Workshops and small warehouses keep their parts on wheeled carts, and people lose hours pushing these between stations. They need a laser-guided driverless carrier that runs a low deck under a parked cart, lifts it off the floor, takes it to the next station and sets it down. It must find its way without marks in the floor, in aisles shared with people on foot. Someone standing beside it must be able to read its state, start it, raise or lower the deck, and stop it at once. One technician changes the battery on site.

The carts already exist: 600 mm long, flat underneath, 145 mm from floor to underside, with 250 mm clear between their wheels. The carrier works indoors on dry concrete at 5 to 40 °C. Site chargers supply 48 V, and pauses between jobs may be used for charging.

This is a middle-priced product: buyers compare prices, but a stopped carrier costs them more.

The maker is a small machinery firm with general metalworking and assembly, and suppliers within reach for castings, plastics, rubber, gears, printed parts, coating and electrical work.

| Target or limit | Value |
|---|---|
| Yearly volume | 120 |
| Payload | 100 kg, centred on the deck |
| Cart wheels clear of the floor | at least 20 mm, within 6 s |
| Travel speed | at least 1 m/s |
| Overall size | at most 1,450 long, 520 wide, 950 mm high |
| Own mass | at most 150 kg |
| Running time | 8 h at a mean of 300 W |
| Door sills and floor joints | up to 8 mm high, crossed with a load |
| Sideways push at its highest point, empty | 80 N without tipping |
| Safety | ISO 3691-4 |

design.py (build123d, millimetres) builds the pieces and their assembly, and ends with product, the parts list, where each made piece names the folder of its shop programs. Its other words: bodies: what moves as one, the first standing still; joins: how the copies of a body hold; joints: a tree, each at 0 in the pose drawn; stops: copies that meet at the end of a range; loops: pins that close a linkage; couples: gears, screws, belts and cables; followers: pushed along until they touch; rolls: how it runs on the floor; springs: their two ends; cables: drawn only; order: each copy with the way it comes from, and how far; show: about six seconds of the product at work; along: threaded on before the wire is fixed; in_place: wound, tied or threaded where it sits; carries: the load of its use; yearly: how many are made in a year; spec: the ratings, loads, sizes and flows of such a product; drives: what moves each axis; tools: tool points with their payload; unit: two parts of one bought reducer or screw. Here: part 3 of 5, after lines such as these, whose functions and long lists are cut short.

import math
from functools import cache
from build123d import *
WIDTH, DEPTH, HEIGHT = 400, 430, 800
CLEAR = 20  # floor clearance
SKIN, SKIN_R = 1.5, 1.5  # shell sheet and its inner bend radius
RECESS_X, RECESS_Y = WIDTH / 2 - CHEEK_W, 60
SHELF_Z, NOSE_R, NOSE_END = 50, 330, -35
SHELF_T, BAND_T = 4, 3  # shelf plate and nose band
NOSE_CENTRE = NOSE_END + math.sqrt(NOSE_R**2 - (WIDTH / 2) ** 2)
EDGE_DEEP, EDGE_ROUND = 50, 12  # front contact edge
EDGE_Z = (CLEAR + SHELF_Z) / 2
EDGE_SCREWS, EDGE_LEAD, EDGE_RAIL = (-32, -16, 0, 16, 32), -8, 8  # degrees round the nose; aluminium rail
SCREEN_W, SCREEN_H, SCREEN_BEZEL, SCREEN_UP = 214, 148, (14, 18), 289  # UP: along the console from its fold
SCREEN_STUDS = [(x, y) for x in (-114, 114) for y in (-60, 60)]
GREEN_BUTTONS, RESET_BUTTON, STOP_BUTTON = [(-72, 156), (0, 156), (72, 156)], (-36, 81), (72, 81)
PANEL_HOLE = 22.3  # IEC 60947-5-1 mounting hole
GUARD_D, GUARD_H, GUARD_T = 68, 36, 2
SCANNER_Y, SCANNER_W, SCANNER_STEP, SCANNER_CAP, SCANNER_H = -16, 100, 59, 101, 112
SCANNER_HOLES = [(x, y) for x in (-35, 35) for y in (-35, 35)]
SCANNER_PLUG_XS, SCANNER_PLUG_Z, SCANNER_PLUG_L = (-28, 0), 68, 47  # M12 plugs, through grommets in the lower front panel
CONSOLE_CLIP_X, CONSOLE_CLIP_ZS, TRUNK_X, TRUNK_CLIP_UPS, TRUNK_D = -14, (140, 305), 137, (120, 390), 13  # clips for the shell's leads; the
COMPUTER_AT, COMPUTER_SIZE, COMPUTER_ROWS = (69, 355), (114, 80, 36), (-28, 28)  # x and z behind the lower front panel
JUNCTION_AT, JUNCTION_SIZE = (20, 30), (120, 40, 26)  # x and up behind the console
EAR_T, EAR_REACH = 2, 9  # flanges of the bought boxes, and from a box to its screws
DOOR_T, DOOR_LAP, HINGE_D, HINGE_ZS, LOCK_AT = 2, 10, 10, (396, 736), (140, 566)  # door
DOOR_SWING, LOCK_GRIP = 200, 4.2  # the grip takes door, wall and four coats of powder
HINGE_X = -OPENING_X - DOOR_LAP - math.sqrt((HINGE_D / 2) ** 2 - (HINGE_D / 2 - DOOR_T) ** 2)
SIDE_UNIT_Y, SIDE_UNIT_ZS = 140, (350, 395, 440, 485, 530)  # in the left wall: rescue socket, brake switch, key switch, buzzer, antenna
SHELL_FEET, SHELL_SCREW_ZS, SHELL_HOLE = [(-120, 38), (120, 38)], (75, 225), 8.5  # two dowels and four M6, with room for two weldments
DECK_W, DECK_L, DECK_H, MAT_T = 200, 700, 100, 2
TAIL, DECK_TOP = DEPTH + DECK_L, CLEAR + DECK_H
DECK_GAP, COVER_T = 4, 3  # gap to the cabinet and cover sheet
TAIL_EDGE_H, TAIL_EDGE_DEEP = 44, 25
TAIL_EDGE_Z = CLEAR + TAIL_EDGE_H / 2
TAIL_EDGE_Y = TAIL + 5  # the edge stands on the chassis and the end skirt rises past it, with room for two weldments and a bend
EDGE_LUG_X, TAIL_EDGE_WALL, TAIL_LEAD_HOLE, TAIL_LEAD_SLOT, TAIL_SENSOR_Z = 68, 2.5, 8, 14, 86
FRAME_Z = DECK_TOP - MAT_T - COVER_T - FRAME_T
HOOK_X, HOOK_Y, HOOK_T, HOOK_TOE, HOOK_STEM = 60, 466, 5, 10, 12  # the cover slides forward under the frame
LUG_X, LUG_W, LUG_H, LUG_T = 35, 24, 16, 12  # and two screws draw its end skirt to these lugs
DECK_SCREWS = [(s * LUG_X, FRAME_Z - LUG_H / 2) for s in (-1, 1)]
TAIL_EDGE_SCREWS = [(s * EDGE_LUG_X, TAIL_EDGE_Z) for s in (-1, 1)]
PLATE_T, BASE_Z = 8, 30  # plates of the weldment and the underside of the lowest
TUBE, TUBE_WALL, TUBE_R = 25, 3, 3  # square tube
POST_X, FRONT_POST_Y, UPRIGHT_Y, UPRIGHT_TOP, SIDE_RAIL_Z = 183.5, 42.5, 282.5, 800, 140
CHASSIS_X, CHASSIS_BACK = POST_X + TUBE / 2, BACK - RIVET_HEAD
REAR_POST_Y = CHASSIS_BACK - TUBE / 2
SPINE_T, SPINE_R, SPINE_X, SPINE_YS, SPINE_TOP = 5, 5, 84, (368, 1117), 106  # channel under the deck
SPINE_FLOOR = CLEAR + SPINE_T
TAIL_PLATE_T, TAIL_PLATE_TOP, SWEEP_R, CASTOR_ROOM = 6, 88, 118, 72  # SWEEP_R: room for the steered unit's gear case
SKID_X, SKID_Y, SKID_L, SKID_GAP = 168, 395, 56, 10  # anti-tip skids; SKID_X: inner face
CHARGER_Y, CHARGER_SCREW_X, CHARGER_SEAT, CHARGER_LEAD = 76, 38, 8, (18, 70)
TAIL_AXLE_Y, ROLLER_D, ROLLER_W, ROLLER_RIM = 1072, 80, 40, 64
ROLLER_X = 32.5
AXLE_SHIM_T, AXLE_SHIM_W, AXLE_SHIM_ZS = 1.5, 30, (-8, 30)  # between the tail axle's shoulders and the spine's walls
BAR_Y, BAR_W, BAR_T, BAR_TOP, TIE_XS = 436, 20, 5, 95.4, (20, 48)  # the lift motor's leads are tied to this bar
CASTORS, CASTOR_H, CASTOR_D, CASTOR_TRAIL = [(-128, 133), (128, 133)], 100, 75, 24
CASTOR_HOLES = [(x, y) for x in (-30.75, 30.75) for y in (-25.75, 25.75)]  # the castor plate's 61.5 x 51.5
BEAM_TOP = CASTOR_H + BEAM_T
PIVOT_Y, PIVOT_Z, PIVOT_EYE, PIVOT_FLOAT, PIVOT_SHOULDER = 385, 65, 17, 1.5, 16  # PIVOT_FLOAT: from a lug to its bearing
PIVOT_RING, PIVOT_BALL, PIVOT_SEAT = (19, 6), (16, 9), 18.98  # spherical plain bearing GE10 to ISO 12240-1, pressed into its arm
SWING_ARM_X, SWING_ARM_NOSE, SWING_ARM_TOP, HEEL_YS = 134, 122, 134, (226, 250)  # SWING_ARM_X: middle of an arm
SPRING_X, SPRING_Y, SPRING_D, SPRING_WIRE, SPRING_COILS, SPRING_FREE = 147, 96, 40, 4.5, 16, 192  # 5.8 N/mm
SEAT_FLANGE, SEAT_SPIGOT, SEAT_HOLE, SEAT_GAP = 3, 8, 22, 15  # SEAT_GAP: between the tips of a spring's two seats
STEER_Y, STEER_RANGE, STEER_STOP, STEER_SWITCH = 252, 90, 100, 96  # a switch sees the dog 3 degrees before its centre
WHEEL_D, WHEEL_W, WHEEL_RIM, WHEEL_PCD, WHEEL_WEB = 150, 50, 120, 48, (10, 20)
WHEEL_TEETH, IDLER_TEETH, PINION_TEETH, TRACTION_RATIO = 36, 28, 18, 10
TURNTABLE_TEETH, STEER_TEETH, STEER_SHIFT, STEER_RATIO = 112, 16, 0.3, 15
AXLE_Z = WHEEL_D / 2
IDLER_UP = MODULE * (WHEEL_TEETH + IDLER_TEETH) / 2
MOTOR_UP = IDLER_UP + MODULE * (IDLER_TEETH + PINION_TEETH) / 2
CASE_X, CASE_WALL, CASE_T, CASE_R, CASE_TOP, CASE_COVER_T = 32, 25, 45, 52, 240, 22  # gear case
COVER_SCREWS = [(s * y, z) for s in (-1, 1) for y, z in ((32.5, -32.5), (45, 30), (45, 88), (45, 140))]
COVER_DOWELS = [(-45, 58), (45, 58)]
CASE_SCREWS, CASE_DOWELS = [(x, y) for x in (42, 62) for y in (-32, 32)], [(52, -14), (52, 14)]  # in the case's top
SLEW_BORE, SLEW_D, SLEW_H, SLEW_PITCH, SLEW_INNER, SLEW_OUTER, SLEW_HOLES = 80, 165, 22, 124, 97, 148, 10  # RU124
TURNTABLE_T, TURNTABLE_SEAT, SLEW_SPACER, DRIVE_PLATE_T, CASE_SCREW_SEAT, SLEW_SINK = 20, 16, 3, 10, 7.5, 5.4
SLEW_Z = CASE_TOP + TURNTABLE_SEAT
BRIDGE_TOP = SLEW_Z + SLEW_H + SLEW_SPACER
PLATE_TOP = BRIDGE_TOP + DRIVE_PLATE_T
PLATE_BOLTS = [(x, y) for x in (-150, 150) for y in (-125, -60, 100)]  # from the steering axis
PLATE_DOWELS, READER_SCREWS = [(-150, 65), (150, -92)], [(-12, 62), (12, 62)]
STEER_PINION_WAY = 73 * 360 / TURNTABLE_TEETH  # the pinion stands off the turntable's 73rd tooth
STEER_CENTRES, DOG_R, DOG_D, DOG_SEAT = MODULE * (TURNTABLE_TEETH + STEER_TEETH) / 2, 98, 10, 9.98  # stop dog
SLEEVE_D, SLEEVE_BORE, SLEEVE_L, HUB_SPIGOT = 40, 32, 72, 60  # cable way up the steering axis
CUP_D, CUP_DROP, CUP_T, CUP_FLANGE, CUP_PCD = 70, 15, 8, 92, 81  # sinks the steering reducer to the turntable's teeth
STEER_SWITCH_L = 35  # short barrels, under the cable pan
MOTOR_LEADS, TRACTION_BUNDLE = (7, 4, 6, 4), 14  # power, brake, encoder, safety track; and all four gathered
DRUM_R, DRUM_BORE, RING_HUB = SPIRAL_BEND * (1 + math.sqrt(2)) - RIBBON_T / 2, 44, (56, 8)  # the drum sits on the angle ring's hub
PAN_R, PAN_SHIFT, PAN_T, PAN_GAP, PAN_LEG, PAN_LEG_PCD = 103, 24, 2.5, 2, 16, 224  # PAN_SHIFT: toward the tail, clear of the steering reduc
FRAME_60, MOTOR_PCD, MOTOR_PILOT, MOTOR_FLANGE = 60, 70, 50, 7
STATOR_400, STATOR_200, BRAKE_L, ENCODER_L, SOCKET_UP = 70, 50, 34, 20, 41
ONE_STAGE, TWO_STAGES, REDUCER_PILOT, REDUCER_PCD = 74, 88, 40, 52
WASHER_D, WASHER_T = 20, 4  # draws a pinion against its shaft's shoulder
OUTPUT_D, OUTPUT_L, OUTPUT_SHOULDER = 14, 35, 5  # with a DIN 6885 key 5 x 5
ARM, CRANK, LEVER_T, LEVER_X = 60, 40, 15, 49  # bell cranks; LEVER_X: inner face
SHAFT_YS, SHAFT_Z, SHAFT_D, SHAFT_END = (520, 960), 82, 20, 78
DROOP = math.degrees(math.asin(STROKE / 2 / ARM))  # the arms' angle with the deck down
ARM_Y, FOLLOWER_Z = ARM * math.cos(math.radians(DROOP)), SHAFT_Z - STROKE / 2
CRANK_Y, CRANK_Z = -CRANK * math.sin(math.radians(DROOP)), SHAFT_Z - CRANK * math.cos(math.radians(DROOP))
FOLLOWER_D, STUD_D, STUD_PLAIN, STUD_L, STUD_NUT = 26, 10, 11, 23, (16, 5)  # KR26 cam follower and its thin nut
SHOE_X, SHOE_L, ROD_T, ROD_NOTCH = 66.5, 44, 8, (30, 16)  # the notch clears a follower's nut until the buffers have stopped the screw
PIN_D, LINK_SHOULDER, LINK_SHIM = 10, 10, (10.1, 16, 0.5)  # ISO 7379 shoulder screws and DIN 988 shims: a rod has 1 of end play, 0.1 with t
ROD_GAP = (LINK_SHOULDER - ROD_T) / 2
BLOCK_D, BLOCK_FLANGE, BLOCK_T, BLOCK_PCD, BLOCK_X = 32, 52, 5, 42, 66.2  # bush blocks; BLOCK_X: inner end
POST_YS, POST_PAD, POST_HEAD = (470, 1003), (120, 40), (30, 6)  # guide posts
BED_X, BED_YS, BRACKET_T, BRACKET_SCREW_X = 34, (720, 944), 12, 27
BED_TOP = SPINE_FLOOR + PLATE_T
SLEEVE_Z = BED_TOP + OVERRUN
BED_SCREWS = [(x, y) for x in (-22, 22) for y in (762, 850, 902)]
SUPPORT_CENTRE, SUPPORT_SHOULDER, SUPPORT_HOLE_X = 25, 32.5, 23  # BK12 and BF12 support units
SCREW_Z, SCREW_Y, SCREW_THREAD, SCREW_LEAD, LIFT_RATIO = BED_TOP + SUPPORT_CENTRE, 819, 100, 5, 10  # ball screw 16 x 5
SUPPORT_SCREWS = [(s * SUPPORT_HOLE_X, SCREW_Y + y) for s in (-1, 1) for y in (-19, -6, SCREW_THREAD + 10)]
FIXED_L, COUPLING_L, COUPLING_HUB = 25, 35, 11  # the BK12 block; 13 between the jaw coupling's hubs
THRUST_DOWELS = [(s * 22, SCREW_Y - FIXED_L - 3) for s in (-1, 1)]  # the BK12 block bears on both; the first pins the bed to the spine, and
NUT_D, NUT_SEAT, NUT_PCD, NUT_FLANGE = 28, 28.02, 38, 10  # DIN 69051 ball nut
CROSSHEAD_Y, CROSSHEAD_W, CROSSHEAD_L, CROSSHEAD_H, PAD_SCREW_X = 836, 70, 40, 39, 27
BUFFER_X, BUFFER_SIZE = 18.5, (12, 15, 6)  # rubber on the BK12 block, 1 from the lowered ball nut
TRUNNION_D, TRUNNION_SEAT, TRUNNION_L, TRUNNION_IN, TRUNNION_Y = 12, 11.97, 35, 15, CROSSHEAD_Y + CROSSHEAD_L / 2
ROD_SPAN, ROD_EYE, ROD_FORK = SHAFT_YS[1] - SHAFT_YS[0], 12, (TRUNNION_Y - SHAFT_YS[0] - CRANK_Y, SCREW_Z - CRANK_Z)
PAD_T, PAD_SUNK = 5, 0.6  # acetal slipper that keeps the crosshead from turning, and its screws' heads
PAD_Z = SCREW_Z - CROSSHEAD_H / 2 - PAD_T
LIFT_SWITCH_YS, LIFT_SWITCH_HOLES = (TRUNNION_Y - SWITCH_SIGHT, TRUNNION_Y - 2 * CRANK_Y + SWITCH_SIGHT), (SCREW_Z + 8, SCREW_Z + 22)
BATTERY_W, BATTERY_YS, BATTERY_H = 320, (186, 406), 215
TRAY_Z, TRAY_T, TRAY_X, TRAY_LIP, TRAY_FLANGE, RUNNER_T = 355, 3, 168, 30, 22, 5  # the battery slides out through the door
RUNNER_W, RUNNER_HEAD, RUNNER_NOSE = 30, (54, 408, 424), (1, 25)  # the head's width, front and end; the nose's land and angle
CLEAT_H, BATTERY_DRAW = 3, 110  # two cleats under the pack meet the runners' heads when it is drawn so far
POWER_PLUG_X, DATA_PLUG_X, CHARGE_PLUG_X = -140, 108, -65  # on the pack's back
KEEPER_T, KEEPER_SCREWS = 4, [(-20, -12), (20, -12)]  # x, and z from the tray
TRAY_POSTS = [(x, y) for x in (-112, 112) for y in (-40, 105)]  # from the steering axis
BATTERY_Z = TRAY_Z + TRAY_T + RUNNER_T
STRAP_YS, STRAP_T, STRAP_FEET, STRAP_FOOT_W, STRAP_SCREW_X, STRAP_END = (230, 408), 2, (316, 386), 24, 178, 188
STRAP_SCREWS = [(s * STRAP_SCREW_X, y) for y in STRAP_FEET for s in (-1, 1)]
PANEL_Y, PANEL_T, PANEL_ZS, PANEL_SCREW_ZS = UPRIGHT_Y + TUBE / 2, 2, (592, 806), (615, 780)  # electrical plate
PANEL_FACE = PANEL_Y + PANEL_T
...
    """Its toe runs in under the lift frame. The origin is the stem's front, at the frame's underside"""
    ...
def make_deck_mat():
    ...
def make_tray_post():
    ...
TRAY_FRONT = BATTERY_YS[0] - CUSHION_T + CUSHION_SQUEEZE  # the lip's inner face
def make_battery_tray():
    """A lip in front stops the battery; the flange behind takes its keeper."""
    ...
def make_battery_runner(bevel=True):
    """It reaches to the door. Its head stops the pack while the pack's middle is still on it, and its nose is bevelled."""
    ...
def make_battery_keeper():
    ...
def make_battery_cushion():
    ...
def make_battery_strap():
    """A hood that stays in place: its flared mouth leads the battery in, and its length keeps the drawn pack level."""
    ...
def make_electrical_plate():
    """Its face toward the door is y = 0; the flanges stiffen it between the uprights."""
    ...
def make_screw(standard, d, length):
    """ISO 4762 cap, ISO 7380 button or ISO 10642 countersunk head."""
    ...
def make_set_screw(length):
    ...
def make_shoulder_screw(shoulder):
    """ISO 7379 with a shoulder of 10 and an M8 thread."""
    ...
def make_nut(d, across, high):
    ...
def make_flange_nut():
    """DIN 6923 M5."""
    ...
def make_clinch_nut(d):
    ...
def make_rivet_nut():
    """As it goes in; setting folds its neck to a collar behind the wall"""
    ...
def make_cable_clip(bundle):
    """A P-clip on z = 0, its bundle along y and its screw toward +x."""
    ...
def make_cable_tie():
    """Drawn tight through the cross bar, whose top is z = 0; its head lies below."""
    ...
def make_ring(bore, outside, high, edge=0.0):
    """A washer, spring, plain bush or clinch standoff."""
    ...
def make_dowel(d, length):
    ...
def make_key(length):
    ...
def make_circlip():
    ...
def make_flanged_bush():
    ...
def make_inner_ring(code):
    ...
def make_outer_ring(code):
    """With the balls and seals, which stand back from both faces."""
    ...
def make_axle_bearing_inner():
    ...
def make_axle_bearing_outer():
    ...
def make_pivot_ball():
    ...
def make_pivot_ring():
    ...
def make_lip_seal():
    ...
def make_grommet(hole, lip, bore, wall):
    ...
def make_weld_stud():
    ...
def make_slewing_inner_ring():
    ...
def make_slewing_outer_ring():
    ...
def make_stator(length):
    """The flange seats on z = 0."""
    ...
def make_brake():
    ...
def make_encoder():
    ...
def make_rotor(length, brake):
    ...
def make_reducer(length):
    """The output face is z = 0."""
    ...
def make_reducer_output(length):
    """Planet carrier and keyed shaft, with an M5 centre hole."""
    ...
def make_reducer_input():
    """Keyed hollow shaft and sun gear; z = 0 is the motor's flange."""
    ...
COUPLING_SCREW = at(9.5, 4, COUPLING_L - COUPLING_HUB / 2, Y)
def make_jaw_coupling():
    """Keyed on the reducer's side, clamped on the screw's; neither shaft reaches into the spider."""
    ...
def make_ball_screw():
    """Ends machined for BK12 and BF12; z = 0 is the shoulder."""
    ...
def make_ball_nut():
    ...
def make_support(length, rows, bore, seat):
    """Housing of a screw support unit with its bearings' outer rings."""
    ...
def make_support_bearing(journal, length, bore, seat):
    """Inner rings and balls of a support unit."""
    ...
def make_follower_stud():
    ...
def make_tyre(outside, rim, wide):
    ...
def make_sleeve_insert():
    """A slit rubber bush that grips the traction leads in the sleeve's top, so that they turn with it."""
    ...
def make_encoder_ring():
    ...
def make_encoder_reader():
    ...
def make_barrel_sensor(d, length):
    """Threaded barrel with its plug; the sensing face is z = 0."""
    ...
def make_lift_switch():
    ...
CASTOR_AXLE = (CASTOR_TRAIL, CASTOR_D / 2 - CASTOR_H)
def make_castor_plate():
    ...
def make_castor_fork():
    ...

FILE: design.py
def make_castor_wheel():
    with BuildPart() as wheel:
        Cylinder(CASTOR_D / 2, 25)
        fillet(wheel.edges().filter_by(GeomType.CIRCLE), 4)
        Cylinder(9, 30.8)
        Hole(8.1 / 2)
    return wheel.part


# ---- Bought: what shows outside
def rounded_square(side, radius, z):
    return Pos(0, 0, z) * outline(*mirrored((side / 2, -side / 2, radius), (side / 2, side / 2, radius)))


def scanner_slope(front, rear):
    """All above a line that rises toward the scanner's back."""
    half = SCANNER_W / 2 + 1
    return Plane.YZ * outline((-half, front), (-half + 24, front, 30), (half - 14, rear, 30), (half, rear), (half, SCANNER_H), (-half, SCANNER_H))


SCANNER_LAMPS = [at(x, -SCANNER_W / 2, 23, -Y) for x in (10, 20)]
SCANNER_SOCKETS = [at(x, SCANNER_W / 2, SCANNER_PLUG_Z - SHELF_Z, Y) for x in SCANNER_PLUG_XS]


def make_scanner_base():
    with BuildPart() as base:
        extrude(rounded_square(SCANNER_W, 20, 0), 30)
        chamfer(base.edges().group_by(Axis.Z)[0], 1.5)
        extrude(scanner_slope(14, 27), SCANNER_W, both=True, mode=CUT)
        disc(5, 0, 10, SCANNER_HOLES, CUT)
        holes(12, 8, SCANNER_SOCKETS)  # M12
    return base.part


def make_scanner_housing():
    with BuildPart() as housing:
        extrude(rounded_square(SCANNER_W, 20, 2), SCANNER_STEP - 2)
        extrude(scanner_slope(36, 52), SCANNER_W, both=True, mode=CUT)
        extrude(rounded_square(SCANNER_W - 12, 16, 30), SCANNER_STEP - 30)
        fillet(housing.edges().group_by(Axis.Z)[-1], 3)
        extrude(scanner_slope(14, 27), SCANNER_W, both=True, mode=Mode.INTERSECT)
        holes(5, 2, SCANNER_LAMPS)
    return housing.part


def make_scanner_window():
    with BuildPart() as window:
        Cone(34, 31, SCANNER_CAP - SCANNER_STEP, align=LOW)
    return window.part


def make_scanner_cap():
    high, crown = SCANNER_H - SCANNER_CAP, 170
    with BuildPart() as cap:
        extrude(rounded_square(75, 22, 0), high)
        chamfer(cap.edges().group_by(Axis.Z)[0], 1.5)
        with Locations((0, 0, high - crown)):
            Sphere(crown, rotation=(90, 0, 0), mode=Mode.INTERSECT)
    return cap.part


def make_scanner_lamp():
    with BuildPart() as lamp:
        disc(5, -2, 0.4)
    return lamp.part


def make_scanner_plug():
    """Moulded on its lead"""
    with BuildPart() as plug:
        disc(12, -7, 0)
        disc(14.5, 0, SCANNER_PLUG_L)
    return plug.part


def make_screen():
    """Its bezel lies flush in the console, at z = 0."""
    with BuildPart() as screen:
        with BuildSketch():
            RectangleRounded(SCREEN_W, SCREEN_H, 1)
        extrude(amount=-SKIN)
        with BuildSketch():
            RectangleRounded(SCREEN_W - 2 * SCREEN_BEZEL[0], SCREEN_H - 2 * SCREEN_BEZEL[1], 1)
        extrude(amount=-0.4, mode=CUT)  # the display, within its bezel
        block((-122, 122), (-82, 82), (-SKIN - 3, -SKIN))  # flange behind the console
        block((-103, 103), (-68, 68), (-30, -SKIN))
        disc(CLEARANCE[5], -SKIN - 3, 0, SCREEN_STUDS, CUT)
        disc(STUD_HOLE, -SKIN - STUD_FLANGE - 0.5, 0, SCREEN_STUDS, CUT)
    return screen.part


def make_button_body():
    with BuildPart() as body:
        disc(27, 0, 5.5)
        chamfer(body.edges().group_by(Axis.Z)[-1], 0.8)
        disc(22, -16, 0)
        disc(20, -32, 0)
        disc(22.1, 2, 6, mode=CUT)
        disc(24.1, 2, 3.55, mode=CUT)
    return body.part


def make_button_cap():
    with BuildPart() as cap:
        disc(22, 2, 6.5)
        fillet(cap.edges().group_by(Axis.Z)[-1], 0.8)
        disc(24, 2, 3.5)  # keeps it in the bezel
    return cap.part


def make_stop_guard():
    with BuildPart() as guard:
        revolve(Plane.XZ * bent(GUARD_T, (GUARD_D / 2, GUARD_H), (GUARD_D / 2 - 4, 0, 4), (PANEL_HOLE / 2, 0)), Axis.Z)
    return guard.part


def make_stop_body():
    with BuildPart() as body:
        disc(29.5, 0, 11)
        disc(22, -16, 0)
        disc(18.1, 4, 11, mode=CUT)
    return body.part


def make_stop_head():
    with BuildPart() as head:
        disc(38, 20, GUARD_H - GUARD_T)
        fillet(head.edges().group_by(Axis.Z)[-1], 5)
        disc(18, 9, 20)
    return head.part


def make_stop_contacts():
    with BuildPart() as contacts:
        block((-15, 15), (-15, 15), (-22, -16))
        block((-10, 10), (-19, 19), (-47, -22))
    return contacts.part


def edge_section(wall=0):
    inner, outer, half = NOSE_R + (EDGE_RAIL + wall if wall else 0), NOSE_R + EDGE_DEEP - wall, (SHELF_Z - CLEAR) / 2 - wall
    return Plane.XZ * outline((inner, -half), (outer, -half, EDGE_ROUND - wall), (outer, half, EDGE_ROUND - wall), (inner, half))

def edge_rail_section():
    return Plane.XZ * outline((NOSE_R, -10), (NOSE_R + EDGE_RAIL, -10), (NOSE_R + EDGE_RAIL, 10), (NOSE_R, 10))


EDGE_HALF = math.degrees(math.asin(WIDTH / 2 / NOSE_R))


def make_front_edge():
    """Hollow rubber profile with closed ends, about the nose arc's centre."""
    with BuildPart() as edge:
        revolve(Rot(0, 0, -90 - EDGE_HALF) * edge_section(), Axis.Z, 2 * EDGE_HALF)
        revolve(Rot(0, 0, -89 - EDGE_HALF) * edge_section(4), Axis.Z, 2 * EDGE_HALF - 2, mode=CUT)
        revolve(Rot(0, 0, -89 - EDGE_HALF) * edge_rail_section(), Axis.Z, 2 * EDGE_HALF - 2, mode=CUT)
    return edge.part


def make_front_edge_rail():
    with BuildPart() as rail:
        revolve(Rot(0, 0, -89 - EDGE_HALF) * edge_rail_section(), Axis.Z, 2 * EDGE_HALF - 2)
        holes(5, 2 * EDGE_RAIL, [Pos(0, -NOSE_CENTRE, 0) * on_nose(a, NOSE_R - 1) for a in EDGE_SCREWS])
    return rail.part


TAIL_RAIL = (-DECK_W / 2 + 4, DECK_W / 2 - 4), (-10, 10), (0, EDGE_RAIL)


def make_tail_edge():
    """The hollow rubber clips over its rail, and gives 13.5 before it is solid."""
    half, floor = TAIL_EDGE_H / 2, EDGE_RAIL + 1
    hollow, crown = half - TAIL_EDGE_WALL - 3, TAIL_EDGE_DEEP - TAIL_EDGE_WALL
    with BuildPart() as edge:
        extrude(Plane.YZ * outline((-half, 0), (half, 0), (half, TAIL_EDGE_DEEP, half), (-half, TAIL_EDGE_DEEP, half)), DECK_W / 2, both=True)
        extrude(Plane.YZ * outline((-hollow, floor), (hollow, floor), (hollow, crown, 13), (-hollow, crown, 13)), DECK_W / 2 - 4, both=True, mode=CUT)
        block(*TAIL_RAIL, CUT)
    return edge.part


def make_tail_edge_rail():
    with BuildPart() as rail:
        block(*TAIL_RAIL)
        countersunk(6, EDGE_RAIL, [at(x, 0, EDGE_RAIL) for x, _ in TAIL_EDGE_SCREWS], HEAD_SUNK)
    return rail.part


# ---- Bought: door fittings and electrics
def make_hinge_pin_half():
    with BuildPart() as half:
        disc(HINGE_D, -25, 0)
        fillet(half.edges().group_by(Axis.Z)[0], 3.5)
        disc(6, 0, 17)
    return half.part


def make_hinge_cap_half():
    with BuildPart() as half:
        disc(HINGE_D, 0, 25)
        fillet(half.edges().group_by(Axis.Z)[-1], 3.5)
        extrude(outline((0, DOOR_T - HINGE_D / 2), (9, DOOR_T - HINGE_D / 2), (9, DOOR_T - HINGE_D / 2 + 1), (2, 4)), 21)  # its heel lies on the door
        disc(6.1, 0, 18, mode=CUT)
    return half.part


CAM_SEAT, SWITCH_DEEP = -13.1, 45


def make_lock_barrel():
    with BuildPart() as barrel:
        extrude(lock_section(), -13)
        disc(23, 0, 2.5)
        Hole(13.1 / 2)
        disc(15.1, 0.5, 2.5, mode=CUT)
    return barrel.part


def make_lock_plug():
    with BuildPart() as plug:
        disc(13, CAM_SEAT, 2.5)
        disc(15, 0.52, 2.5)
        block((-3.5, 3.5), (-3.5, 3.5), (CAM_SEAT - 1.9, CAM_SEAT))
        block((-1.2, 1.2), (-4, 4), (-5, 2.5), CUT)
        disc(4, CAM_SEAT - 2, -7, mode=CUT)
    return plug.part


def make_lock_cam():
    """Cranked, so that its tip bears behind the rear wall."""
    with BuildPart() as cam:
        extrude(Plane.XZ * bent(2, (-8, CAM_SEAT), (15, CAM_SEAT, 1), (15, -LOCK_GRIP, 3), (36, -LOCK_GRIP)), 8, both=True)
        block((-3.52, 3.52), (-3.52, 3.52), (CAM_SEAT - 2, CAM_SEAT), CUT)
    return cam.part


@cache
def make_panel_unit(head, high, deep):
    """The antenna, the buzzer or the rescue socket, for a hole of 22."""
    with BuildPart() as unit:
        disc(head, 0, high)
        fillet(unit.edges().group_by(Axis.Z)[-1], 4)
        disc(22, -deep, 0)
    return unit.part


@cache
def make_switch_head():
    """A key switch for a hole of 22."""
    with BuildPart() as head:
        disc(30, 0, 9)
        chamfer(head.edges().group_by(Axis.Z)[-1], 1.5)
        disc(22, -16, 0)
        block((-1.5, 1.5), (10, 12.7), (0.2 - SKIN, 0))  # lug in the hole's notch
        block((-1, 1), (-4, 4), (2, 9), CUT)
    return head.part


def make_switch_contacts():
    with BuildPart() as contacts:
        block((-15, 15), (-20, 20), (-SWITCH_DEEP, -16))
    return contacts.part


def ear_holes(size, rows=(0,)):
    return [(s * (size[0] / 2 + EAR_REACH), y) for s in SIDES for y in rows]


@cache
def make_flanged_box(size, hole, rows=(0,)):
    """The computer, the converter, the loom junction or the shell's socket."""
    wide, high, deep = size
    with BuildPart() as box:
        with BuildSketch():
            RectangleRounded(wide + 2 * EAR_REACH + 14, high, 3)
        extrude(amount=EAR_T)
        block((-wide / 2, wide / 2), (-high / 2, high / 2), (0, deep))
        disc(hole, 0, EAR_T, ear_holes(size, rows), CUT)
    return box.part


def make_shell_plug():
    with BuildPart() as plug:
        Box(*SOCKET_SIZE[:2], PLUG_H, align=LOW)
        fillet(plug.edges().group_by(Axis.Z)[-1], 3)
    return plug.part


def make_charging_block():
    with BuildPart() as pad:
        block((-45, 45), (-25, 30), (-14, 0))
        block((-32, -8), (-20, 25), (-16, 0))
        block((8, 32), (-20, 25), (-16, 0))
        with Locations(*[at(s * CHARGER_SCREW_X, 0, -14, -Z) for s in SIDES]):
            CounterBoreHole(CLEARANCE[5] / 2, COUNTERBORE[5] / 2, 14 - CHARGER_SEAT)
    return pad.part


def make_battery():
    """Its three plugs and the grip face the door."""
    back, cleat = BATTERY_YS[1], RUNNER_HEAD[1] - BATTERY_DRAW
    with BuildPart() as pack:
        block((-BATTERY_W / 2, BATTERY_W / 2), BATTERY_YS, (0, BATTERY_H))
        fillet(pack.edges().filter_by(Axis.Y), 3)
        for x, half, zs in ((POWER_PLUG_X, 16, (BATTERY_H - 55, BATTERY_H - 15)), (DATA_PLUG_X, 8, (BATTERY_H - 35, BATTERY_H - 15)), (CHARGE_PLUG_X, 12, (40, 70))):
            block((x - half, x + half), (back, back + 14), zs)
        block((-50, 50), (back - 20, back), (BATTERY_H - 50, BATTERY_H - 22), CUT)  # grip
        for s in SIDES:  # stop cleats, ramped so that they ride in over the runners' heads
            beside = s * (TRAY_POSTS[-1][0] + RUNNER_HEAD[0] / 2 - 5)
            extrude(Plane.YZ.offset(beside) * outline((cleat - 25, 0), (cleat - 12, -CLEAT_H), (cleat, -CLEAT_H), (cleat, 0)), 4, both=True)
    return pack.part


MOTOR_LANES = (40, 51, 61, 72)  # motor, brake, encoder, second encoder: out from the plate
CONTROL_OUT, SUPPLY_OUT = 73, 89  # sockets in a drive's top


def make_servo_drive():
    wide, high, deep = DRIVE_SIZE
    with BuildPart() as drive:
        block((-wide / 2, wide / 2), (4 - high / 2, high / 2 - 4), (0, deep - 4))
        block((-wide / 2, wide / 2), (-DRIVE_HOLES / 2 - 5, DRIVE_HOLES / 2 + 5), (0, 3))
        for out in MOTOR_LANES:
            block((-8, 8), (-high / 2, 0), (out - 4.5, out + 4.5))
        block((-8, 8), (0, high / 2), (CONTROL_OUT - 8, CONTROL_OUT + 8))
        block((-12, 12), (0, high / 2), (SUPPLY_OUT - 6, SUPPLY_OUT + 6))
        block((-16, 16), (-24, -10), (0, deep))  # CAN in and out
        disc(CLEARANCE[4], 0, 3, [(0, s * DRIVE_HOLES / 2) for s in SIDES], CUT)
    return drive.part


def make_mounting_rail(length):
    with BuildPart() as rail:
        extrude(Plane.YZ * outline(*mirrored((13.5, 0), (13.5, 6.5), (17.5, 6.5), (17.5, 7.5), (12.5, 7.5), (12.5, 1))), length / 2, both=True)
        disc(CLEARANCE[4], 0, 1, [(s * (length / 2 - 15), 0) for s in SIDES], CUT)
    return rail.part


@cache
def make_rail_device(wide, high=DEVICE_H, deep=DEVICE_DEEP):
    """A case that clips on the rail; its wires enter from above and below."""
    half, shoulder = high / 2, deep - DEVICE_NOSE
    with BuildPart() as device:
        extrude(Plane.YZ * outline(*mirrored((17.5, 7.5), (17.5, 6.5), (16.9, 6.5), (17.9, 3), (half, 3), (half, shoulder), (22.5, shoulder), (22.5, deep))), wide / 2, both=True)
    return device.part


# ---- Where the pieces stand
ACROSS = lambda x: at(x, 0, 0, X)  # a flat piece drawn in y and z, its thickness from x on
UPRIGHT = lambda y: at(0, y, 0, -Y)  # a flat piece drawn in x and z, its thickness from y toward the front
STEERING = lambda z: Pos(0, STEER_Y, z)
GEAR_LINE = lambda x, up=0, turn=0: at(x, STEER_Y, AXLE_Z + up, X) * Rot(0, 0, turn)
JOINT_FACE = CASE_X + CASE_T
TRACTION = GEAR_LINE(CASE_X, MOTOR_UP)
TRACTION_OUT = TRACTION * Rot(0, 0, 90)
STEERER = at(STEER_PINION_AT[0], STEER_Y + STEER_PINION_AT[1], PLATE_TOP - CUP_DROP, -Z)
STEERER_OUT = STEERER * Rot(0, 0, 180 - STEER_PINION_WAY + 180 / STEER_TEETH)
LIFTER = at(0, BED_YS[0], SCREW_Z, Y)
COUPLING = LIFTER * Pos(0, 0, OUTPUT_L - COUPLING_HUB)
ON_SCREW = lambda y: at(0, y, SCREW_Z, Y)
TRACTION_MOTOR, STEERING_MOTOR, LIFT_MOTOR = TRACTION * Pos(0, 0, -ONE_STAGE), STEERER * Pos(0, 0, -TWO_STAGES), LIFTER * Pos(0, 0, -ONE_STAGE)
SHAFTS = [at(-SHAFT_END, y, SHAFT_Z, X) * Rot(0, 0, -DROOP) for y in SHAFT_YS]
LEVERS = [shaft * Pos(0, 0, z - LEVER_T / 2) for shaft in SHAFTS for z in LEVER_KEYS]
BLOCKS = [at(s * BLOCK_X, y, SHAFT_Z, X * s) for y in SHAFT_YS for s in SIDES]
FOLLOWERS = [at(s * (LEVER_X + LEVER_T), y + ARM_Y, FOLLOWER_Z, X * s) for y in SHAFT_YS for s in SIDES]
LINK_PINS = [at(s * LEVER_X, y + CRANK_Y, CRANK_Z, X * -s) for y in SHAFT_YS for s in SIDES]
ROLLERS = [at(s * ROLLER_X, TAIL_AXLE_Y, ROLLER_D / 2, X * s) for s in SIDES]
ROLLER_BEARINGS = [roller * Pos(0, 0, z) for roller in ROLLERS for z in (0, ROLLER_W - BEARINGS["6204"][2])]
AXLE_BEARINGS = [GEAR_LINE(CASE_X + CASE_WALL - BEARINGS["6305"][2]), GEAR_LINE(JOINT_FACE)]
IDLER_BEARINGS = [GEAR_LINE(CASE_X + CASE_WALL - BEARINGS["6001"][2], IDLER_UP), GEAR_LINE(JOINT_FACE, IDLER_UP)]
CASTOR_TOPS = [Pos(x, y, CASTOR_H) for x, y in CASTORS]
PIVOTS = [at(s * SWING_ARM_X, PIVOT_Y, PIVOT_Z, X * s) for s in SIDES]
PIVOT_PINS = [pivot * Pos(0, 0, -PIVOT_BALL[1] / 2 - PIVOT_FLOAT) for pivot in PIVOTS]
SPRING_SEATS = [at(s * SPRING_X, SPRING_Y, z, way) for z, way in ((BEAM_TOP, Z), (BEAM_TOP + SPRING_ROOM, -Z)) for s in SIDES]
SPRINGS = [seat * Pos(0, 0, SEAT_FLANGE) for seat in SPRING_SEATS[:2]]
CUP, PINION_BEARING = STEERER * Pos(0, 0, CUP_T) * Rot(180, 0, 0), GEAR_LINE(JOINT_FACE, MOTOR_UP)
PINION_ENDS = [out * Pos(0, 0, OUTPUT_SHOULDER + blank[1][0][1]) for out, blank in ((TRACTION_OUT, TRACTION_PINION), (STEERER_OUT, STEER_PINION))]
SCANNER, SCREEN = Pos(0, SCANNER_Y, SHELF_Z), on_console(0, SCREEN_UP)
BUTTONS, STOP = [on_console(*spot) for spot in (*GREEN_BUTTONS, RESET_BUTTON)], on_console(*STOP_BUTTON)
HINGES, LOCK = [Pos(HINGE_X, DEPTH + HINGE_D / 2, z) for z in HINGE_ZS], at(LOCK_AT[0], DEPTH + DOOR_T, LOCK_AT[1], Y, X)
SIDE_UNITS = RESCUE, BRAKE_SWITCH, KEY_SWITCH, BUZZER, ANTENNA = [at(-WIDTH / 2, SIDE_UNIT_Y, z, -X) for z in SIDE_UNIT_ZS]
ON_PANEL = lambda x, z, out=0: at(x, PANEL_FACE + out, z, Y)
BOARD = ON_PANEL(*BOARD_AT, STANDOFF_L - PANEL_T)
SHELL_SOCKET, ON_RAIL = ON_PANEL(*SOCKET_AT) * Rot(0, 0, 90), lambda device: ON_PANEL(device[0], RAIL_AT[1])
BEHIND_PANEL = lambda x, z, out=0: at(x, RECESS_Y + SKIN + out, z, Y)
BEHIND_CONSOLE = lambda x, up, out=0: on_console(x, up, -SKIN - out) * Rot(0, 180, 0)
COMPUTER, JUNCTION = BEHIND_PANEL(*COMPUTER_AT), BEHIND_CONSOLE(*JUNCTION_AT)
TAIL_SENSOR, TAIL_EDGE, SENSOR_Z = at(0, TAIL + 5, TAIL_SENSOR_Z, -Y), at(0, TAIL_EDGE_Y, TAIL_EDGE_Z, Y), CASE_TOP + 36
ON_TAIL_AXLE = lambda x: at(x, TAIL_AXLE_Y, ROLLER_D / 2, X)
AXLE_WASHERS = [at(s * SPINE_X, TAIL_AXLE_Y, ROLLER_D / 2, X * s) for s in SIDES]
PANEL_STUDS = [at(s * POST_X, PANEL_Y, z, Y) for s in SIDES for z in PANEL_SCREW_ZS]
SHELL_WASHERS = [at(s * POST_X, DEPTH, z, Y) for s in SIDES for z in SHELL_SCREW_ZS]
SWITCH_WASHERS = [at(-SPINE_X, y, z, -X) for y in LIFT_SWITCH_YS for z in LIFT_SWITCH_HOLES]
CONSOLE_CLIPS, TRUNK_CLIPS = [BEHIND_PANEL(CONSOLE_CLIP_X, z, STUD_FLANGE) for z in CONSOLE_CLIP_ZS], [BEHIND_CONSOLE(TRUNK_X, up, STUD_FLANGE) for up in TRUNK_CLIP_UPS]
CLIP_STUDS = [clip * Pos(clip_screw(bundle), 0, -STUD_FLANGE) for clips, bundle in ((CONSOLE_CLIPS, 10), (TRUNK_CLIPS, TRUNK_D)) for clip in clips]


def spread(place, points, z=0, flip=False):
    """Places at points in another place's plane; flipped, their z runs the other way."""
    return [place * Pos(x, y, z) * Rot(180 * flip, 0, 0) for x, y in points]


BOX_STUDS = spread(COMPUTER, ear_holes(COMPUTER_SIZE, COMPUTER_ROWS)) + spread(JUNCTION, ear_holes(JUNCTION_SIZE))

# Screws by their job: standard, thread, length and places
SCREWS = {
    "Tail edge screw": ("ISO10642", 6, 16, [at(x, TAIL_EDGE_Y + EDGE_RAIL - HEAD_SUNK, z, Y) for x, z in TAIL_EDGE_SCREWS]),
    "Axle screw": ("ISO7380", 8, 20, [washer * Pos(0, 0, WASHERS[8][2]) for washer in AXLE_WASHERS]),
    "Clip screw": ("ISO7380", 5, 8, [clip * Pos(clip_screw(bundle), 0, CLIP_LEGS) for clips, bundle in ((SPINE_CLIPS, 8), (CHARGE_CLIPS, 10), ([SPIRAL_CLIP], TRACTION_BUNDLE)) for clip in clips]),
    "Castor screw": ("ISO4762", 8, 12, [p for top in CASTOR_TOPS for p in spread(top, CASTOR_HOLES, -3, True)]),
    "Seat screw": ("ISO10642", 6, 25, [at(s * SPRING_X, SPRING_Y, z, way) for z, way in ((CASTOR_H + HEAD_SUNK, -Z), (BRIDGE_TOP - HEAD_SUNK, Z)) for s in SIDES]),
    "Charger screw": ("ISO4762", 5, 16, [at(s * CHARGER_SCREW_X, CHARGER_Y, BASE_Z - CHARGER_SEAT, -Z) for s in SIDES]),
    "Block screw": ("ISO7380", 5, 10, [p for b in BLOCKS for p in spread(b, BLOCK_HOLES, SPINE_X - BLOCK_X + BLOCK_T)]),
    "Bed screw": ("ISO7380", 6, 12, spread(Pos(), BED_SCREWS, CLEAR, True)),
    "Bracket screw": ("ISO10642", 5, 20, [at(s * BRACKET_SCREW_X, BED_YS[0] + BRACKET_T / 2, SPINE_FLOOR, -Z) for s in SIDES]),
    "Traction reducer screw": ("ISO4762", 5, 25, spread(TRACTION, REDUCER_HOLES, CASE_REDUCER_SEAT)),
    "Reducer screw": ("ISO4762", 5, 20, spread(LIFTER, REDUCER_HOLES, BRACKET_T)),
    "Cup screw": ("ISO4762", 5, 16, spread(STEERER, REDUCER_HOLES, CUP_T) + spread(CUP, CUP_HOLES, CUP_DROP + 2 * CUP_T)),
    "Motor screw": ("ISO4762", 5, 16, [p for m in (TRACTION_MOTOR, STEERING_MOTOR, LIFT_MOTOR) for p in spread(m, MOTOR_HOLES, -MOTOR_FLANGE, True)]),
    "Coupling screw": ("ISO4762", 4, 12, [COUPLING * COUPLING_SCREW]),
    "Support screw": ("ISO4762", 6, 40, spread(Pos(), SUPPORT_SCREWS, BED_TOP + SUPPORT_SHOULDER)),
    "Ball nut screw": ("ISO7380", 5, 20, spread(ON_SCREW(CROSSHEAD_Y), NUT_HOLES, -NUT_FLANGE, True)),
    "Pad screw": ("ISO10642", 4, 12, [at(s * PAD_SCREW_X, TRUNNION_Y, PAD_Z + PAD_SUNK, -Z) for s in SIDES]),
    "Switch screw": ("ISO7380", 4, 12, [washer * Pos(0, 0, WASHERS[4][2]) for washer in SWITCH_WASHERS]),
    "Post screw": ("ISO7380", 8, 25, [at(0, y, CLEAR, -Z) for y in POST_YS]),
    "Deck screw": ("ISO7380", 6, 12, [at(x, TAIL, z, Y) for x, z in DECK_SCREWS]),
    "Case screw": ("ISO4762", 6, 20, spread(STEERING(CASE_TOP), CASE_SCREWS, CASE_SCREW_SEAT)),
    "Cover screw": ("ISO7380", 5, 35, spread(GEAR_LINE(JOINT_FACE), COVER_SCREWS, CASE_COVER_T)),
    "Wheel screw": ("ISO4762", 8, 20, spread(GEAR_LINE(WHEEL_WEB[0]), WHEEL_HOLES, 0, True)),
    "Traction pinion screw": ("ISO7380", 5, 35, [PINION_ENDS[0] * Pos(0, 0, WASHER_T)]),
    "Steering pinion screw": ("ISO7380", 5, 16, [PINION_ENDS[1] * Pos(0, 0, WASHER_T)]),
    "Outer ring screw": ("ISO4762", 5, 25, spread(STEERING(SLEW_Z), SLEW_OUTER_HOLES, SLEW_H - SLEW_SINK)),
    "Inner ring screw": ("ISO4762", 5, 20, spread(STEERING(PLATE_TOP), SLEW_INNER_HOLES, -SLEW_SINK)),
    "Drive plate bolt": ("ISO4762", 8, 20, spread(STEERING(PLATE_TOP), PLATE_BOLTS)),
    "Reader screw": ("ISO4762", 3, 16, spread(STEERING(PLATE_TOP), READER_SCREWS, 11)),
    "Pan screw": ("ISO7380", 5, 12, spread(STEERING(PLATE_TOP), PAN_LEGS, PAN_T)),
    "Tray post screw": ("ISO7380", 6, 20, spread(STEERING(BRIDGE_TOP), TRAY_POSTS, 0, True)),
    "Tray screw": ("ISO10642", 6, 20, spread(STEERING(BATTERY_Z), TRAY_POSTS, -HEAD_SUNK)),
    "Strap screw": ("ISO7380", 6, 10, spread(Pos(), STRAP_SCREWS, TRAY_Z + TRAY_T + STRAP_T)),
    "Keeper screw": ("ISO7380", 6, 12, [at(x, BATTERY_YS[1] + KEEPER_T, TRAY_Z + z, Y) for x, z in KEEPER_SCREWS]),
    "Servo drive screw": ("ISO7380", 4, 8, [ON_PANEL(x, z, 3) for x, z in DRIVE_SCREWS]),
    "Rail screw": ("ISO7380", 4, 6, [ON_PANEL(x, z, 1) for x, z in RAIL_SCREWS]),
    "Module screw": ("ISO7380", 4, 8, [ON_PANEL(x, z, EAR_T) for x, z in MODULE_SCREWS]),
    "Board screw": ("ISO7380", 3, 6, spread(BOARD, BOARD_HOLES, BOARD_T)),
    "Shell screw": ("ISO7380", 6, 20, [washer * Pos(0, 0, WASHERS[6][2]) for washer in SHELL_WASHERS]),
    "Cam screw": ("ISO7380", 4, 6, spread(LOCK, [(0, 0)], CAM_SEAT - 2, True)),
    "Scanner screw": ("ISO7380", 5, 12, spread(SCANNER, SCANNER_HOLES, -SHELF_T, True)),
    "Front edge screw": ("ISO7380", 5, 10, [on_nose(a, NOSE_R - BAND_T, EDGE_Z) for a in EDGE_SCREWS]),
}


def screws(job):
    standard, d, length, places = SCREWS[job]
    return copies(make_screw(standard, d, length), places)


def copies(piece, places):
    return [place * piece for place in places]


if __name__ == "__main__":
    assembly = Compound(children=[
        # Chassis
        Pos() * make_spine(),  # Spine-1
        UPRIGHT(SPINE_YS[1] + TAIL_PLATE_T) * make_tail_plate(),  # Tail plate-1
        *copies(make_floor_plate(), [Pos(0, 0, BASE_Z + PLATE_T) * Rot(0, 180, 0), Pos(0, 0, BASE_Z)]),  # Floor plate
        Pos(0, 0, BASE_Z) * make_front_sill(),  # Front sill-1
        *copies(make_skid(), [at(x, SKID_Y, 0, X) for x in (-SKID_X - PLATE_T, SKID_X)]),  # Skid
        *copies(make_gusset(), [ACROSS(-SPINE_X - PLATE_T), ACROSS(SPINE_X)]),  # Gusset
        *copies(make_front_post(), [Pos(s * POST_X, FRONT_POST_Y, BASE_Z + PLATE_T) for s in SIDES]),  # Front post
        *copies(make_rear_post(), [Pos(s * POST_X, REAR_POST_Y, BASE_Z + PLATE_T) for s in SIDES]),  # Rear post
        *copies(make_side_rail(), [at(s * POST_X, FRONT_POST_Y + TUBE / 2, SIDE_RAIL_Z, Y, X) for s in SIDES]),  # Side rail
        *copies(make_pivot_lug(), [pin * Pos(0, 0, -LUG_T) for pin in PIVOT_PINS]),  # Pivot lug
        Pos(0, 0, BRIDGE_TOP - PLATE_T) * make_bridge(),  # Bridge-1
        *copies(make_upright(), [Pos(s * POST_X, UPRIGHT_Y, BRIDGE_TOP) for s in SIDES]),  # Upright
        *copies(make_post_pad(), [Pos(0, y, SPINE_FLOOR) for y in POST_YS]),  # Post pad
        Pos(0, BAR_Y, BAR_TOP - BAR_T) * make_cross_bar(),  # Cross bar-1
        *copies(make_rivet_nut(), [washer * Pos(0, 0, CHASSIS_BACK - DEPTH) for washer in SHELL_WASHERS]),  # Rivet nut
        *copies(make_cable_clip(8), SPINE_CLIPS),  # Cable clip
        *copies(make_cable_clip(10), CHARGE_CLIPS),  # Charging clip
        SPIRAL_CLIP * make_cable_clip(TRACTION_BUNDLE),  # Traction clip-1
        *screws("Clip screw"),  # Clip screw
        Pos(0, BAR_Y, BAR_TOP) * make_cable_tie(),  # Cable tie-1
        # Tail rollers
        ON_TAIL_AXLE(-TAIL_AXLE_END) * make_tail_axle(),  # Tail axle-1
        *copies(make_axle_shim(), [ON_TAIL_AXLE(x) for x in (-TAIL_SHOULDER - AXLE_SHIM_T, TAIL_SHOULDER)]),  # Axle shim
        *copies(make_ring(*WASHERS[8]), AXLE_WASHERS),  # Axle washer
        *screws("Axle screw"),  # Axle screw
        *copies(make_roller_hub(), ROLLERS),  # Roller hub
        *copies(make_tyre(ROLLER_D, ROLLER_RIM, ROLLER_W), ROLLERS),  # Roller tyre
        *copies(make_inner_ring("6204"), ROLLER_BEARINGS),  # Roller bearing inner
        *copies(make_outer_ring("6204"), ROLLER_BEARINGS),  # Roller bearing outer

        *copies(make_circlip(), [ON_TAIL_AXLE(z - TAIL_AXLE_END + 0.05) for z in TAIL_AXLE_CLIPS] + [GEAR_LINE(WHEEL_AXLE_X + WHEEL_AXLE_CLIP + 0.05)]),  # Circlip
        # Castors and charging contacts
        Pos(0, 0, CASTOR_H) * make_castor_beam(),  # Castor beam-1
        *copies(make_castor_arm(), [ACROSS(s * SWING_ARM_X - PLATE_T / 2) for s in SIDES]),  # Castor arm
        *copies(make_pivot_ring(), PIVOTS),  # Pivot bearing outer
        *copies(make_pivot_ball(), PIVOTS),  # Pivot bearing inner
        *copies(make_shoulder_screw(PIVOT_SHOULDER), PIVOT_PINS),  # Pivot pin
        *copies(make_spring_seat(), SPRING_SEATS),  # Spring seat
        *screws("Seat screw"),  # Seat screw
        *copies(make_castor_spring(), SPRINGS),  # Castor spring
        *copies(make_castor_plate(), CASTOR_TOPS),  # Castor plate
        *copies(make_castor_fork(), CASTOR_TOPS),  # Castor fork
        *copies(make_castor_wheel(), [top * at(0, *CASTOR_AXLE, X) for top in CASTOR_TOPS]),  # Castor wheel
        *screws("Castor screw"),  # Castor screw
        Pos(0, CHARGER_Y, BASE_Z) * make_charging_block(),  # Charging block-1
        *screws("Charger screw"),  # Charger screw
        # Lift linkage
        *copies(make_lever_shaft(), SHAFTS),  # Lever shaft
        *copies(make_key(KEY_L), [shaft * Pos(0, 0, z) for shaft in SHAFTS for z in LEVER_KEYS]),  # Key
        *copies(make_lever(), LEVERS),  # Lever
        *copies(make_tie_rod(), [pin * Pos(0, 0, ROD_GAP + k * ROD_T) * Rot(0, 180 * k, 0) for k, pin in enumerate(LINK_PINS[:2])]),  # Tie rod
        *copies(make_ring(PIN_D, ROD_EYE + SNUG, ROD_T), [pin * Pos(0, 0, ROD_GAP) for pin in LINK_PINS]),  # Rod bush
        *copies(make_ring(*LINK_SHIM), [pin * Pos(0, 0, z) for z in (0, LINK_SHOULDER - LINK_SHIM[2]) for pin in LINK_PINS]),  # Link shim
        *copies(make_shoulder_screw(LINK_SHOULDER), LINK_PINS),  # Link pin
        *copies(make_bush_block(), BLOCKS),  # Bush block
        *copies(make_flanged_bush(), BLOCKS),  # Lever bush
        *screws("Block screw"),  # Block screw
        *copies(make_follower_stud(), FOLLOWERS),  # Cam follower stud
        *copies(make_ring(14.02, FOLLOWER_D, 11.9, 0.5), [stud * Pos(0, 0, 0.65) for stud in FOLLOWERS]),  # Cam follower roller
        *copies(make_nut(STUD_D, *STUD_NUT), [stud * Pos(0, 0, -LEVER_T - STUD_NUT[1]) for stud in FOLLOWERS]),  # Follower nut
        # Lift drive
        Pos(0, 0, SPINE_FLOOR) * make_lift_bed(),  # Lift bed-1
        *screws("Bed screw"),  # Bed screw
        *copies(make_dowel(6, 20), spread(Pos(), THRUST_DOWELS, CLEAR)),  # Thrust dowel
        LIFTER * make_motor_bracket(),  # Motor bracket-1
        *screws("Bracket screw"),  # Bracket screw
        LIFTER * make_reducer(ONE_STAGE),  # Lift reducer-1
        LIFTER * make_reducer_output(ONE_STAGE),  # Lift reducer output-1
        LIFT_MOTOR * make_reducer_input(),  # Lift reducer input-1
        *screws("Reducer screw"),  # Reducer screw
        LIFT_MOTOR * make_stator(STATOR_200),  # Lift motor-1
        LIFT_MOTOR * make_rotor(STATOR_200, BRAKE_L),  # Lift rotor-1
        LIFT_MOTOR * Pos(0, 0, -STATOR_200) * make_brake(),  # Lift brake-1
        LIFT_MOTOR * Pos(0, 0, -STATOR_200 - BRAKE_L) * make_encoder(),  # Lift encoder-1
        COUPLING * make_jaw_coupling(),  # Jaw coupling-1
        *screws("Coupling screw"),  # Coupling screw
        ON_SCREW(SCREW_Y) * make_ball_screw(),  # Ball screw-1
        ON_SCREW(CROSSHEAD_Y) * make_ball_nut(),  # Ball nut-1
        *screws("Ball nut screw"),  # Ball nut screw
        ON_SCREW(SCREW_Y - FIXED_L) * make_support(FIXED_L, (6, 19), 23, (5, 21)),  # Fixed support-1
        ON_SCREW(SCREW_Y - FIXED_L) * make_support_bearing(12, FIXED_L, 23, (5, 21)),  # Angular contact bearings-1
        *copies(make_lift_buffer(), spread(ON_SCREW(SCREW_Y), [(s * BUFFER_X, 0) for s in SIDES])),  # Lift buffer
        ON_SCREW(SCREW_Y - FIXED_L - 8) * make_nut(12, 19, 8),  # Bearing lock nut-1
        ON_SCREW(SCREW_Y + SCREW_THREAD) * make_support(20, (10,), 21, (1, 7)),  # Floating support-1
        ON_SCREW(SCREW_Y + SCREW_THREAD) * make_support_bearing(10, 8, 21, (1, 7)),  # Floating bearing-1
        *screws("Support screw"),  # Support screw
        at(0, CROSSHEAD_Y, SCREW_Z, -Y) * make_crosshead(),  # Crosshead-1
        *copies(make_dowel(TRUNNION_D, TRUNNION_L), [at(s * (CROSSHEAD_W / 2 - TRUNNION_IN), TRUNNION_Y, SCREW_Z, X * s) for s in SIDES]),  # Trunnion pin
        Pos(0, TRUNNION_Y, PAD_Z) * make_slide_pad(),  # Slide pad-1
        *screws("Pad screw"),  # Pad screw
        *copies(make_lift_switch(), [at(SPINE_T - SPINE_X, y, SCREW_Z, X) for y in LIFT_SWITCH_YS]),  # Lift switch
        *copies(make_ring(*WASHERS[4]), SWITCH_WASHERS),  # Switch washer
        *screws("Switch screw"),  # Switch screw
        # Deck
        Pos(0, 0, FRAME_Z) * make_lift_frame(),  # Lift frame-1
        *copies(make_lift_shoe(), [at(x, y, 0, X) for y in SHAFT_YS for x in (-SHOE_X - PLATE_T, SHOE_X)]),  # Lift shoe
        *copies(make_frame_lug(), spread(UPRIGHT(TAIL - COVER_T), DECK_SCREWS) + spread(UPRIGHT(TAIL_EDGE_Y), TAIL_EDGE_SCREWS)),  # Frame lug
        *copies(make_guide_sleeve(), [Pos(0, y, SLEEVE_Z) for y in POST_YS]),  # Guide sleeve
        Pos(0, POST_YS[0], SLEEVE_Z) * make_guide_bush(),  # Guide bush-1
        Pos(0, POST_YS[1], SLEEVE_Z) * make_slotted_bush(),  # Slotted bush-1
        *copies(make_guide_post(), [Pos(0, y, BED_TOP) for y in POST_YS]),  # Guide post
        *screws("Post screw"),  # Post screw
        Pos() * make_deck_cover(),  # Deck cover-1
        *copies(make_cover_hook(), [at(s * HOOK_X - HOOK_T / 2, HOOK_Y, FRAME_Z, X) for s in SIDES]),  # Cover hook
        *screws("Deck screw"),  # Deck screw
        Pos(0, (DEPTH + DECK_GAP + TAIL - 1) / 2, DECK_TOP - MAT_T) * make_deck_mat(),  # Deck mat-1
        TAIL_EDGE * make_tail_edge_rail(),  # Tail edge rail-1
        TAIL_EDGE * make_tail_edge(),  # Tail edge-1
        at(0, SPINE_YS[1] + TAIL_PLATE_T, TAIL_EDGE_Z, Y) * make_grommet(TAIL_LEAD_HOLE, 10, 4, TAIL_PLATE_T),  # Tail grommet-1
        *screws("Tail edge screw"),  # Tail edge screw
        TAIL_SENSOR * make_barrel_sensor(18, 50),  # Tail sensor-1
        *copies(make_nut(18, 24, 4), [at(0, y, TAIL_SENSOR_Z, Y) for y in (TAIL - COVER_T - 4, TAIL)]),  # Tail sensor nut
        # Traction
        GEAR_LINE(CASE_X) * make_gear_case(),  # Gear case-1
        at(JOINT_FACE, STEER_Y, AXLE_Z, -X) * make_gear_cover(),  # Gear cover-1
        *screws("Cover screw"),  # Cover screw
        *copies(make_dowel(6, 16), spread(GEAR_LINE(JOINT_FACE), COVER_DOWELS, -8) + spread(STEERING(CASE_TOP), CASE_DOWELS, -8) + spread(STEERING(BRIDGE_TOP), PLATE_DOWELS, -8)
                + spread(Pos(), SHELL_FEET, BASE_Z - 1)),  # Dowel
        GEAR_LINE(WHEEL_AXLE_X) * make_wheel_axle(),  # Wheel axle-1
        GEAR_LINE(WHEEL_AXLE_X + WHEEL_AXLE_KEY) * make_key(WHEEL_KEY_L),  # Wheel key-1
        AXLE_BEARINGS[0] * make_axle_bearing_inner(),  # Axle bearing inner-1
        AXLE_BEARINGS[0] * make_axle_bearing_outer(),  # Axle bearing outer-1
        AXLE_BEARINGS[1] * make_inner_ring("6204"),  # Cover bearing inner-1
        AXLE_BEARINGS[1] * make_outer_ring("6204"),  # Cover bearing outer-1
        GEAR_LINE(CASE_X) * make_lip_seal(),  # Lip seal-1
        GEAR_LINE(CASE_X + CASE_WALL) * make_wheel_gear(),  # Wheel gear-1
        IDLER_BEARINGS[0] * Rot(0, 0, 180 / IDLER_TEETH) * make_idler(),  # Idler-1
        *copies(make_inner_ring("6001"), IDLER_BEARINGS),  # Idler bearing inner
        *copies(make_outer_ring("6001"), IDLER_BEARINGS),  # Idler bearing outer
        TRACTION_OUT * Pos(0, 0, OUTPUT_SHOULDER) * make_traction_pinion(),  # Traction pinion-1
        *copies(make_pinion_washer(), PINION_ENDS),  # Pinion washer
        PINION_BEARING * make_inner_ring("6805"),  # Pinion bearing inner-1
        PINION_BEARING * make_outer_ring("6805"),  # Pinion bearing outer-1
        *screws("Traction pinion screw"),  # Traction pinion screw
        GEAR_LINE(-WHEEL_W / 2) * make_wheel_hub(),  # Wheel hub-1
        GEAR_LINE(-WHEEL_W / 2) * make_tyre(WHEEL_D, WHEEL_RIM, WHEEL_W),  # Drive tyre-1
        *screws("Wheel screw"),  # Wheel screw
        TRACTION * make_reducer(ONE_STAGE),  # Traction reducer-1
        TRACTION_OUT * make_reducer_output(ONE_STAGE),  # Traction reducer output-1
        TRACTION_MOTOR * make_reducer_input(),  # Traction reducer input-1
        *screws("Traction reducer screw"),  # Traction reducer screw
        TRACTION_MOTOR * make_stator(STATOR_400),  # Traction motor-1
        TRACTION_MOTOR * make_rotor(STATOR_400, BRAKE_L),  # Traction rotor-1
        TRACTION_MOTOR * Pos(0, 0, -STATOR_400) * make_brake(),  # Traction brake-1
        TRACTION_MOTOR * Pos(0, 0, -STATOR_400 - BRAKE_L) * make_encoder(),  # Traction encoder-1
        *screws("Motor screw"),  # Motor screw
        # Steering
        STEERING(CASE_TOP) * make_turntable(),  # Turntable-1
        *screws("Case screw"),  # Case screw
        STEERING(CASE_TOP) * make_cable_sleeve(),  # Cable sleeve-1
        STEERING(CASE_TOP + SLEEVE_L) * make_sleeve_insert(),  # Sleeve insert-1
        STEERING(SLEW_Z) * make_slewing_outer_ring(),  # Slewing outer ring-1
        STEERING(SLEW_Z) * make_slewing_inner_ring(),  # Slewing inner ring-1
        *screws("Outer ring screw"),  # Outer ring screw
        STEERING(SLEW_Z + SLEW_H - BEARING_HUB[0][0][1]) * make_bearing_hub(),  # Bearing hub-1
        STEERING(BRIDGE_TOP) * make_drive_plate(),  # Drive plate-1
        *screws("Inner ring screw"),  # Inner ring screw
        *screws("Drive plate bolt"),  # Drive plate bolt
        *copies(make_dowel(DOG_D, 30), spread(STEERING(PLATE_TOP - 29), STOP_PINS) + [STEERING(CASE_TOP + 4) * Pos(0, DOG_R)]),  # Stop pin
        *copies(make_barrel_sensor(12, STEER_SWITCH_L), spread(STEERING(SENSOR_Z), STEER_SWITCHES)),  # Steering switch
        *copies(make_nut(12, 17, 4), spread(STEERING(PLATE_TOP), STEER_SWITCHES) + spread(STEERING(BRIDGE_TOP - 4), STEER_SWITCHES)),  # Switch nut
        STEERING(RING_Z) * make_encoder_ring(),  # Steering angle ring-1
        at(SLEEVE_D / 2 + 12, STEER_Y, RING_TOP - RING_HUB[1] / 2, X) * make_set_screw(12),  # Set screw-1
        STEERING(RING_TOP) * make_cable_drum(),  # Cable drum-1
        STEERING(PLATE_TOP) * make_cable_pan(),  # Cable pan-1
        *screws("Pan screw"),  # Pan screw
        STEERING(PLATE_TOP) * make_encoder_reader(),  # Steering angle reader-1
        *screws("Reader screw"),  # Reader screw
        CUP * make_reducer_cup(),  # Reducer cup-1
        *screws("Cup screw"),  # Cup screw
        STEERER * make_reducer(TWO_STAGES),  # Steering reducer-1
        STEERER_OUT * make_reducer_output(TWO_STAGES),  # Steering reducer output-1
        STEERING_MOTOR * make_reducer_input(),  # Steering reducer input-1
        STEERING_MOTOR * make_stator(STATOR_200),  # Steering motor-1
        STEERING_MOTOR * make_rotor(STATOR_200, 0),  # Steering rotor-1
        STEERING_MOTOR * Pos(0, 0, -STATOR_200) * make_encoder(),  # Steering encoder-1
        STEERER_OUT * Pos(0, 0, OUTPUT_SHOULDER) * make_steering_pinion(),  # Steering pinion-1
        *screws("Steering pinion screw"),  # Steering pinion screw
        # Battery
        *copies(make_tray_post(), spread(STEERING(PLATE_TOP), TRAY_POSTS)),  # Tray post
        *screws("Tray post screw"),  # Tray post screw
        Pos(0, 0, TRAY_Z) * make_battery_tray(),  # Battery tray-1
        *copies(make_clinch_nut(6), spread(Pos(), STRAP_SCREWS, TRAY_Z, True) + spread(at(0, BATTERY_YS[1] - TRAY_T, TRAY_Z, -Y), KEEPER_SCREWS)),  # Tray nut
        Pos(*SPIRAL_SCREW, TRAY_Z + TRAY_T) * make_clinch_nut(5),  # Traction clip nut-1
        *copies(make_battery_runner(), [Pos(x, 0, TRAY_Z + TRAY_T) for x, _ in TRAY_POSTS[::2]]),  # Battery runner
        *screws("Tray screw"),  # Tray screw
        *copies(make_battery_cushion(), [at(s * 100, TRAY_FRONT, TRAY_Z + TRAY_LIP - 10, Y) for s in SIDES]),  # Battery cushion
        Pos(0, 0, BATTERY_Z) * make_battery(),  # Battery-1
        Pos(0, 0, TRAY_Z + TRAY_T) * make_battery_strap(),  # Battery strap-1
        *screws("Strap screw"),  # Strap screw
        at(0, BATTERY_YS[1], TRAY_Z, Y) * make_battery_keeper(),  # Battery keeper-1
        *screws("Keeper screw"),  # Keeper screw
        # Electrical plate
        Pos(0, PANEL_FACE, 0) * make_electrical_plate(),  # Electrical plate-1
        *copies(make_weld_stud(), PANEL_STUDS),  # Plate stud
        *copies(make_flange_nut(), [stud * Pos(0, 0, PANEL_T) for stud in PANEL_STUDS]),  # Plate nut
        *copies(make_clinch_nut(4), spread(UPRIGHT(PANEL_Y), PANEL_NUTS)),  # Clinch nut
        *copies(make_servo_drive(), [ON_PANEL(x, DRIVE_Z) for x in DRIVE_XS]),  # Servo drive
        *screws("Servo drive screw"),  # Servo drive screw
        ON_PANEL(*RAIL_AT) * make_mounting_rail(RAIL_L),  # Mounting rail-1
        ON_PANEL(*RELAY_AT) * make_mounting_rail(SHORT_RAIL_L),  # Short rail-1
        *screws("Rail screw"),  # Rail screw
        ON_RAIL(BREAKER) * make_rail_device(BREAKER[1]),  # Main breaker-1
        ON_RAIL(CONTACTOR) * make_rail_device(CONTACTOR[1]),  # Contactor-1
        ON_RAIL(PRECHARGE) * make_rail_device(PRECHARGE[1]),  # Precharge module-1
        ON_RAIL(BUSBAR) * make_rail_device(BUSBAR[1]),  # Distribution block-1
        ON_PANEL(*RELAY_AT) * make_rail_device(*RELAY_SIZE),  # Safety relay-1
        *copies(make_rail_device(*CLAMP_SIZE), [ON_PANEL(x, z) for x, z in END_CLAMPS]),  # End clamp
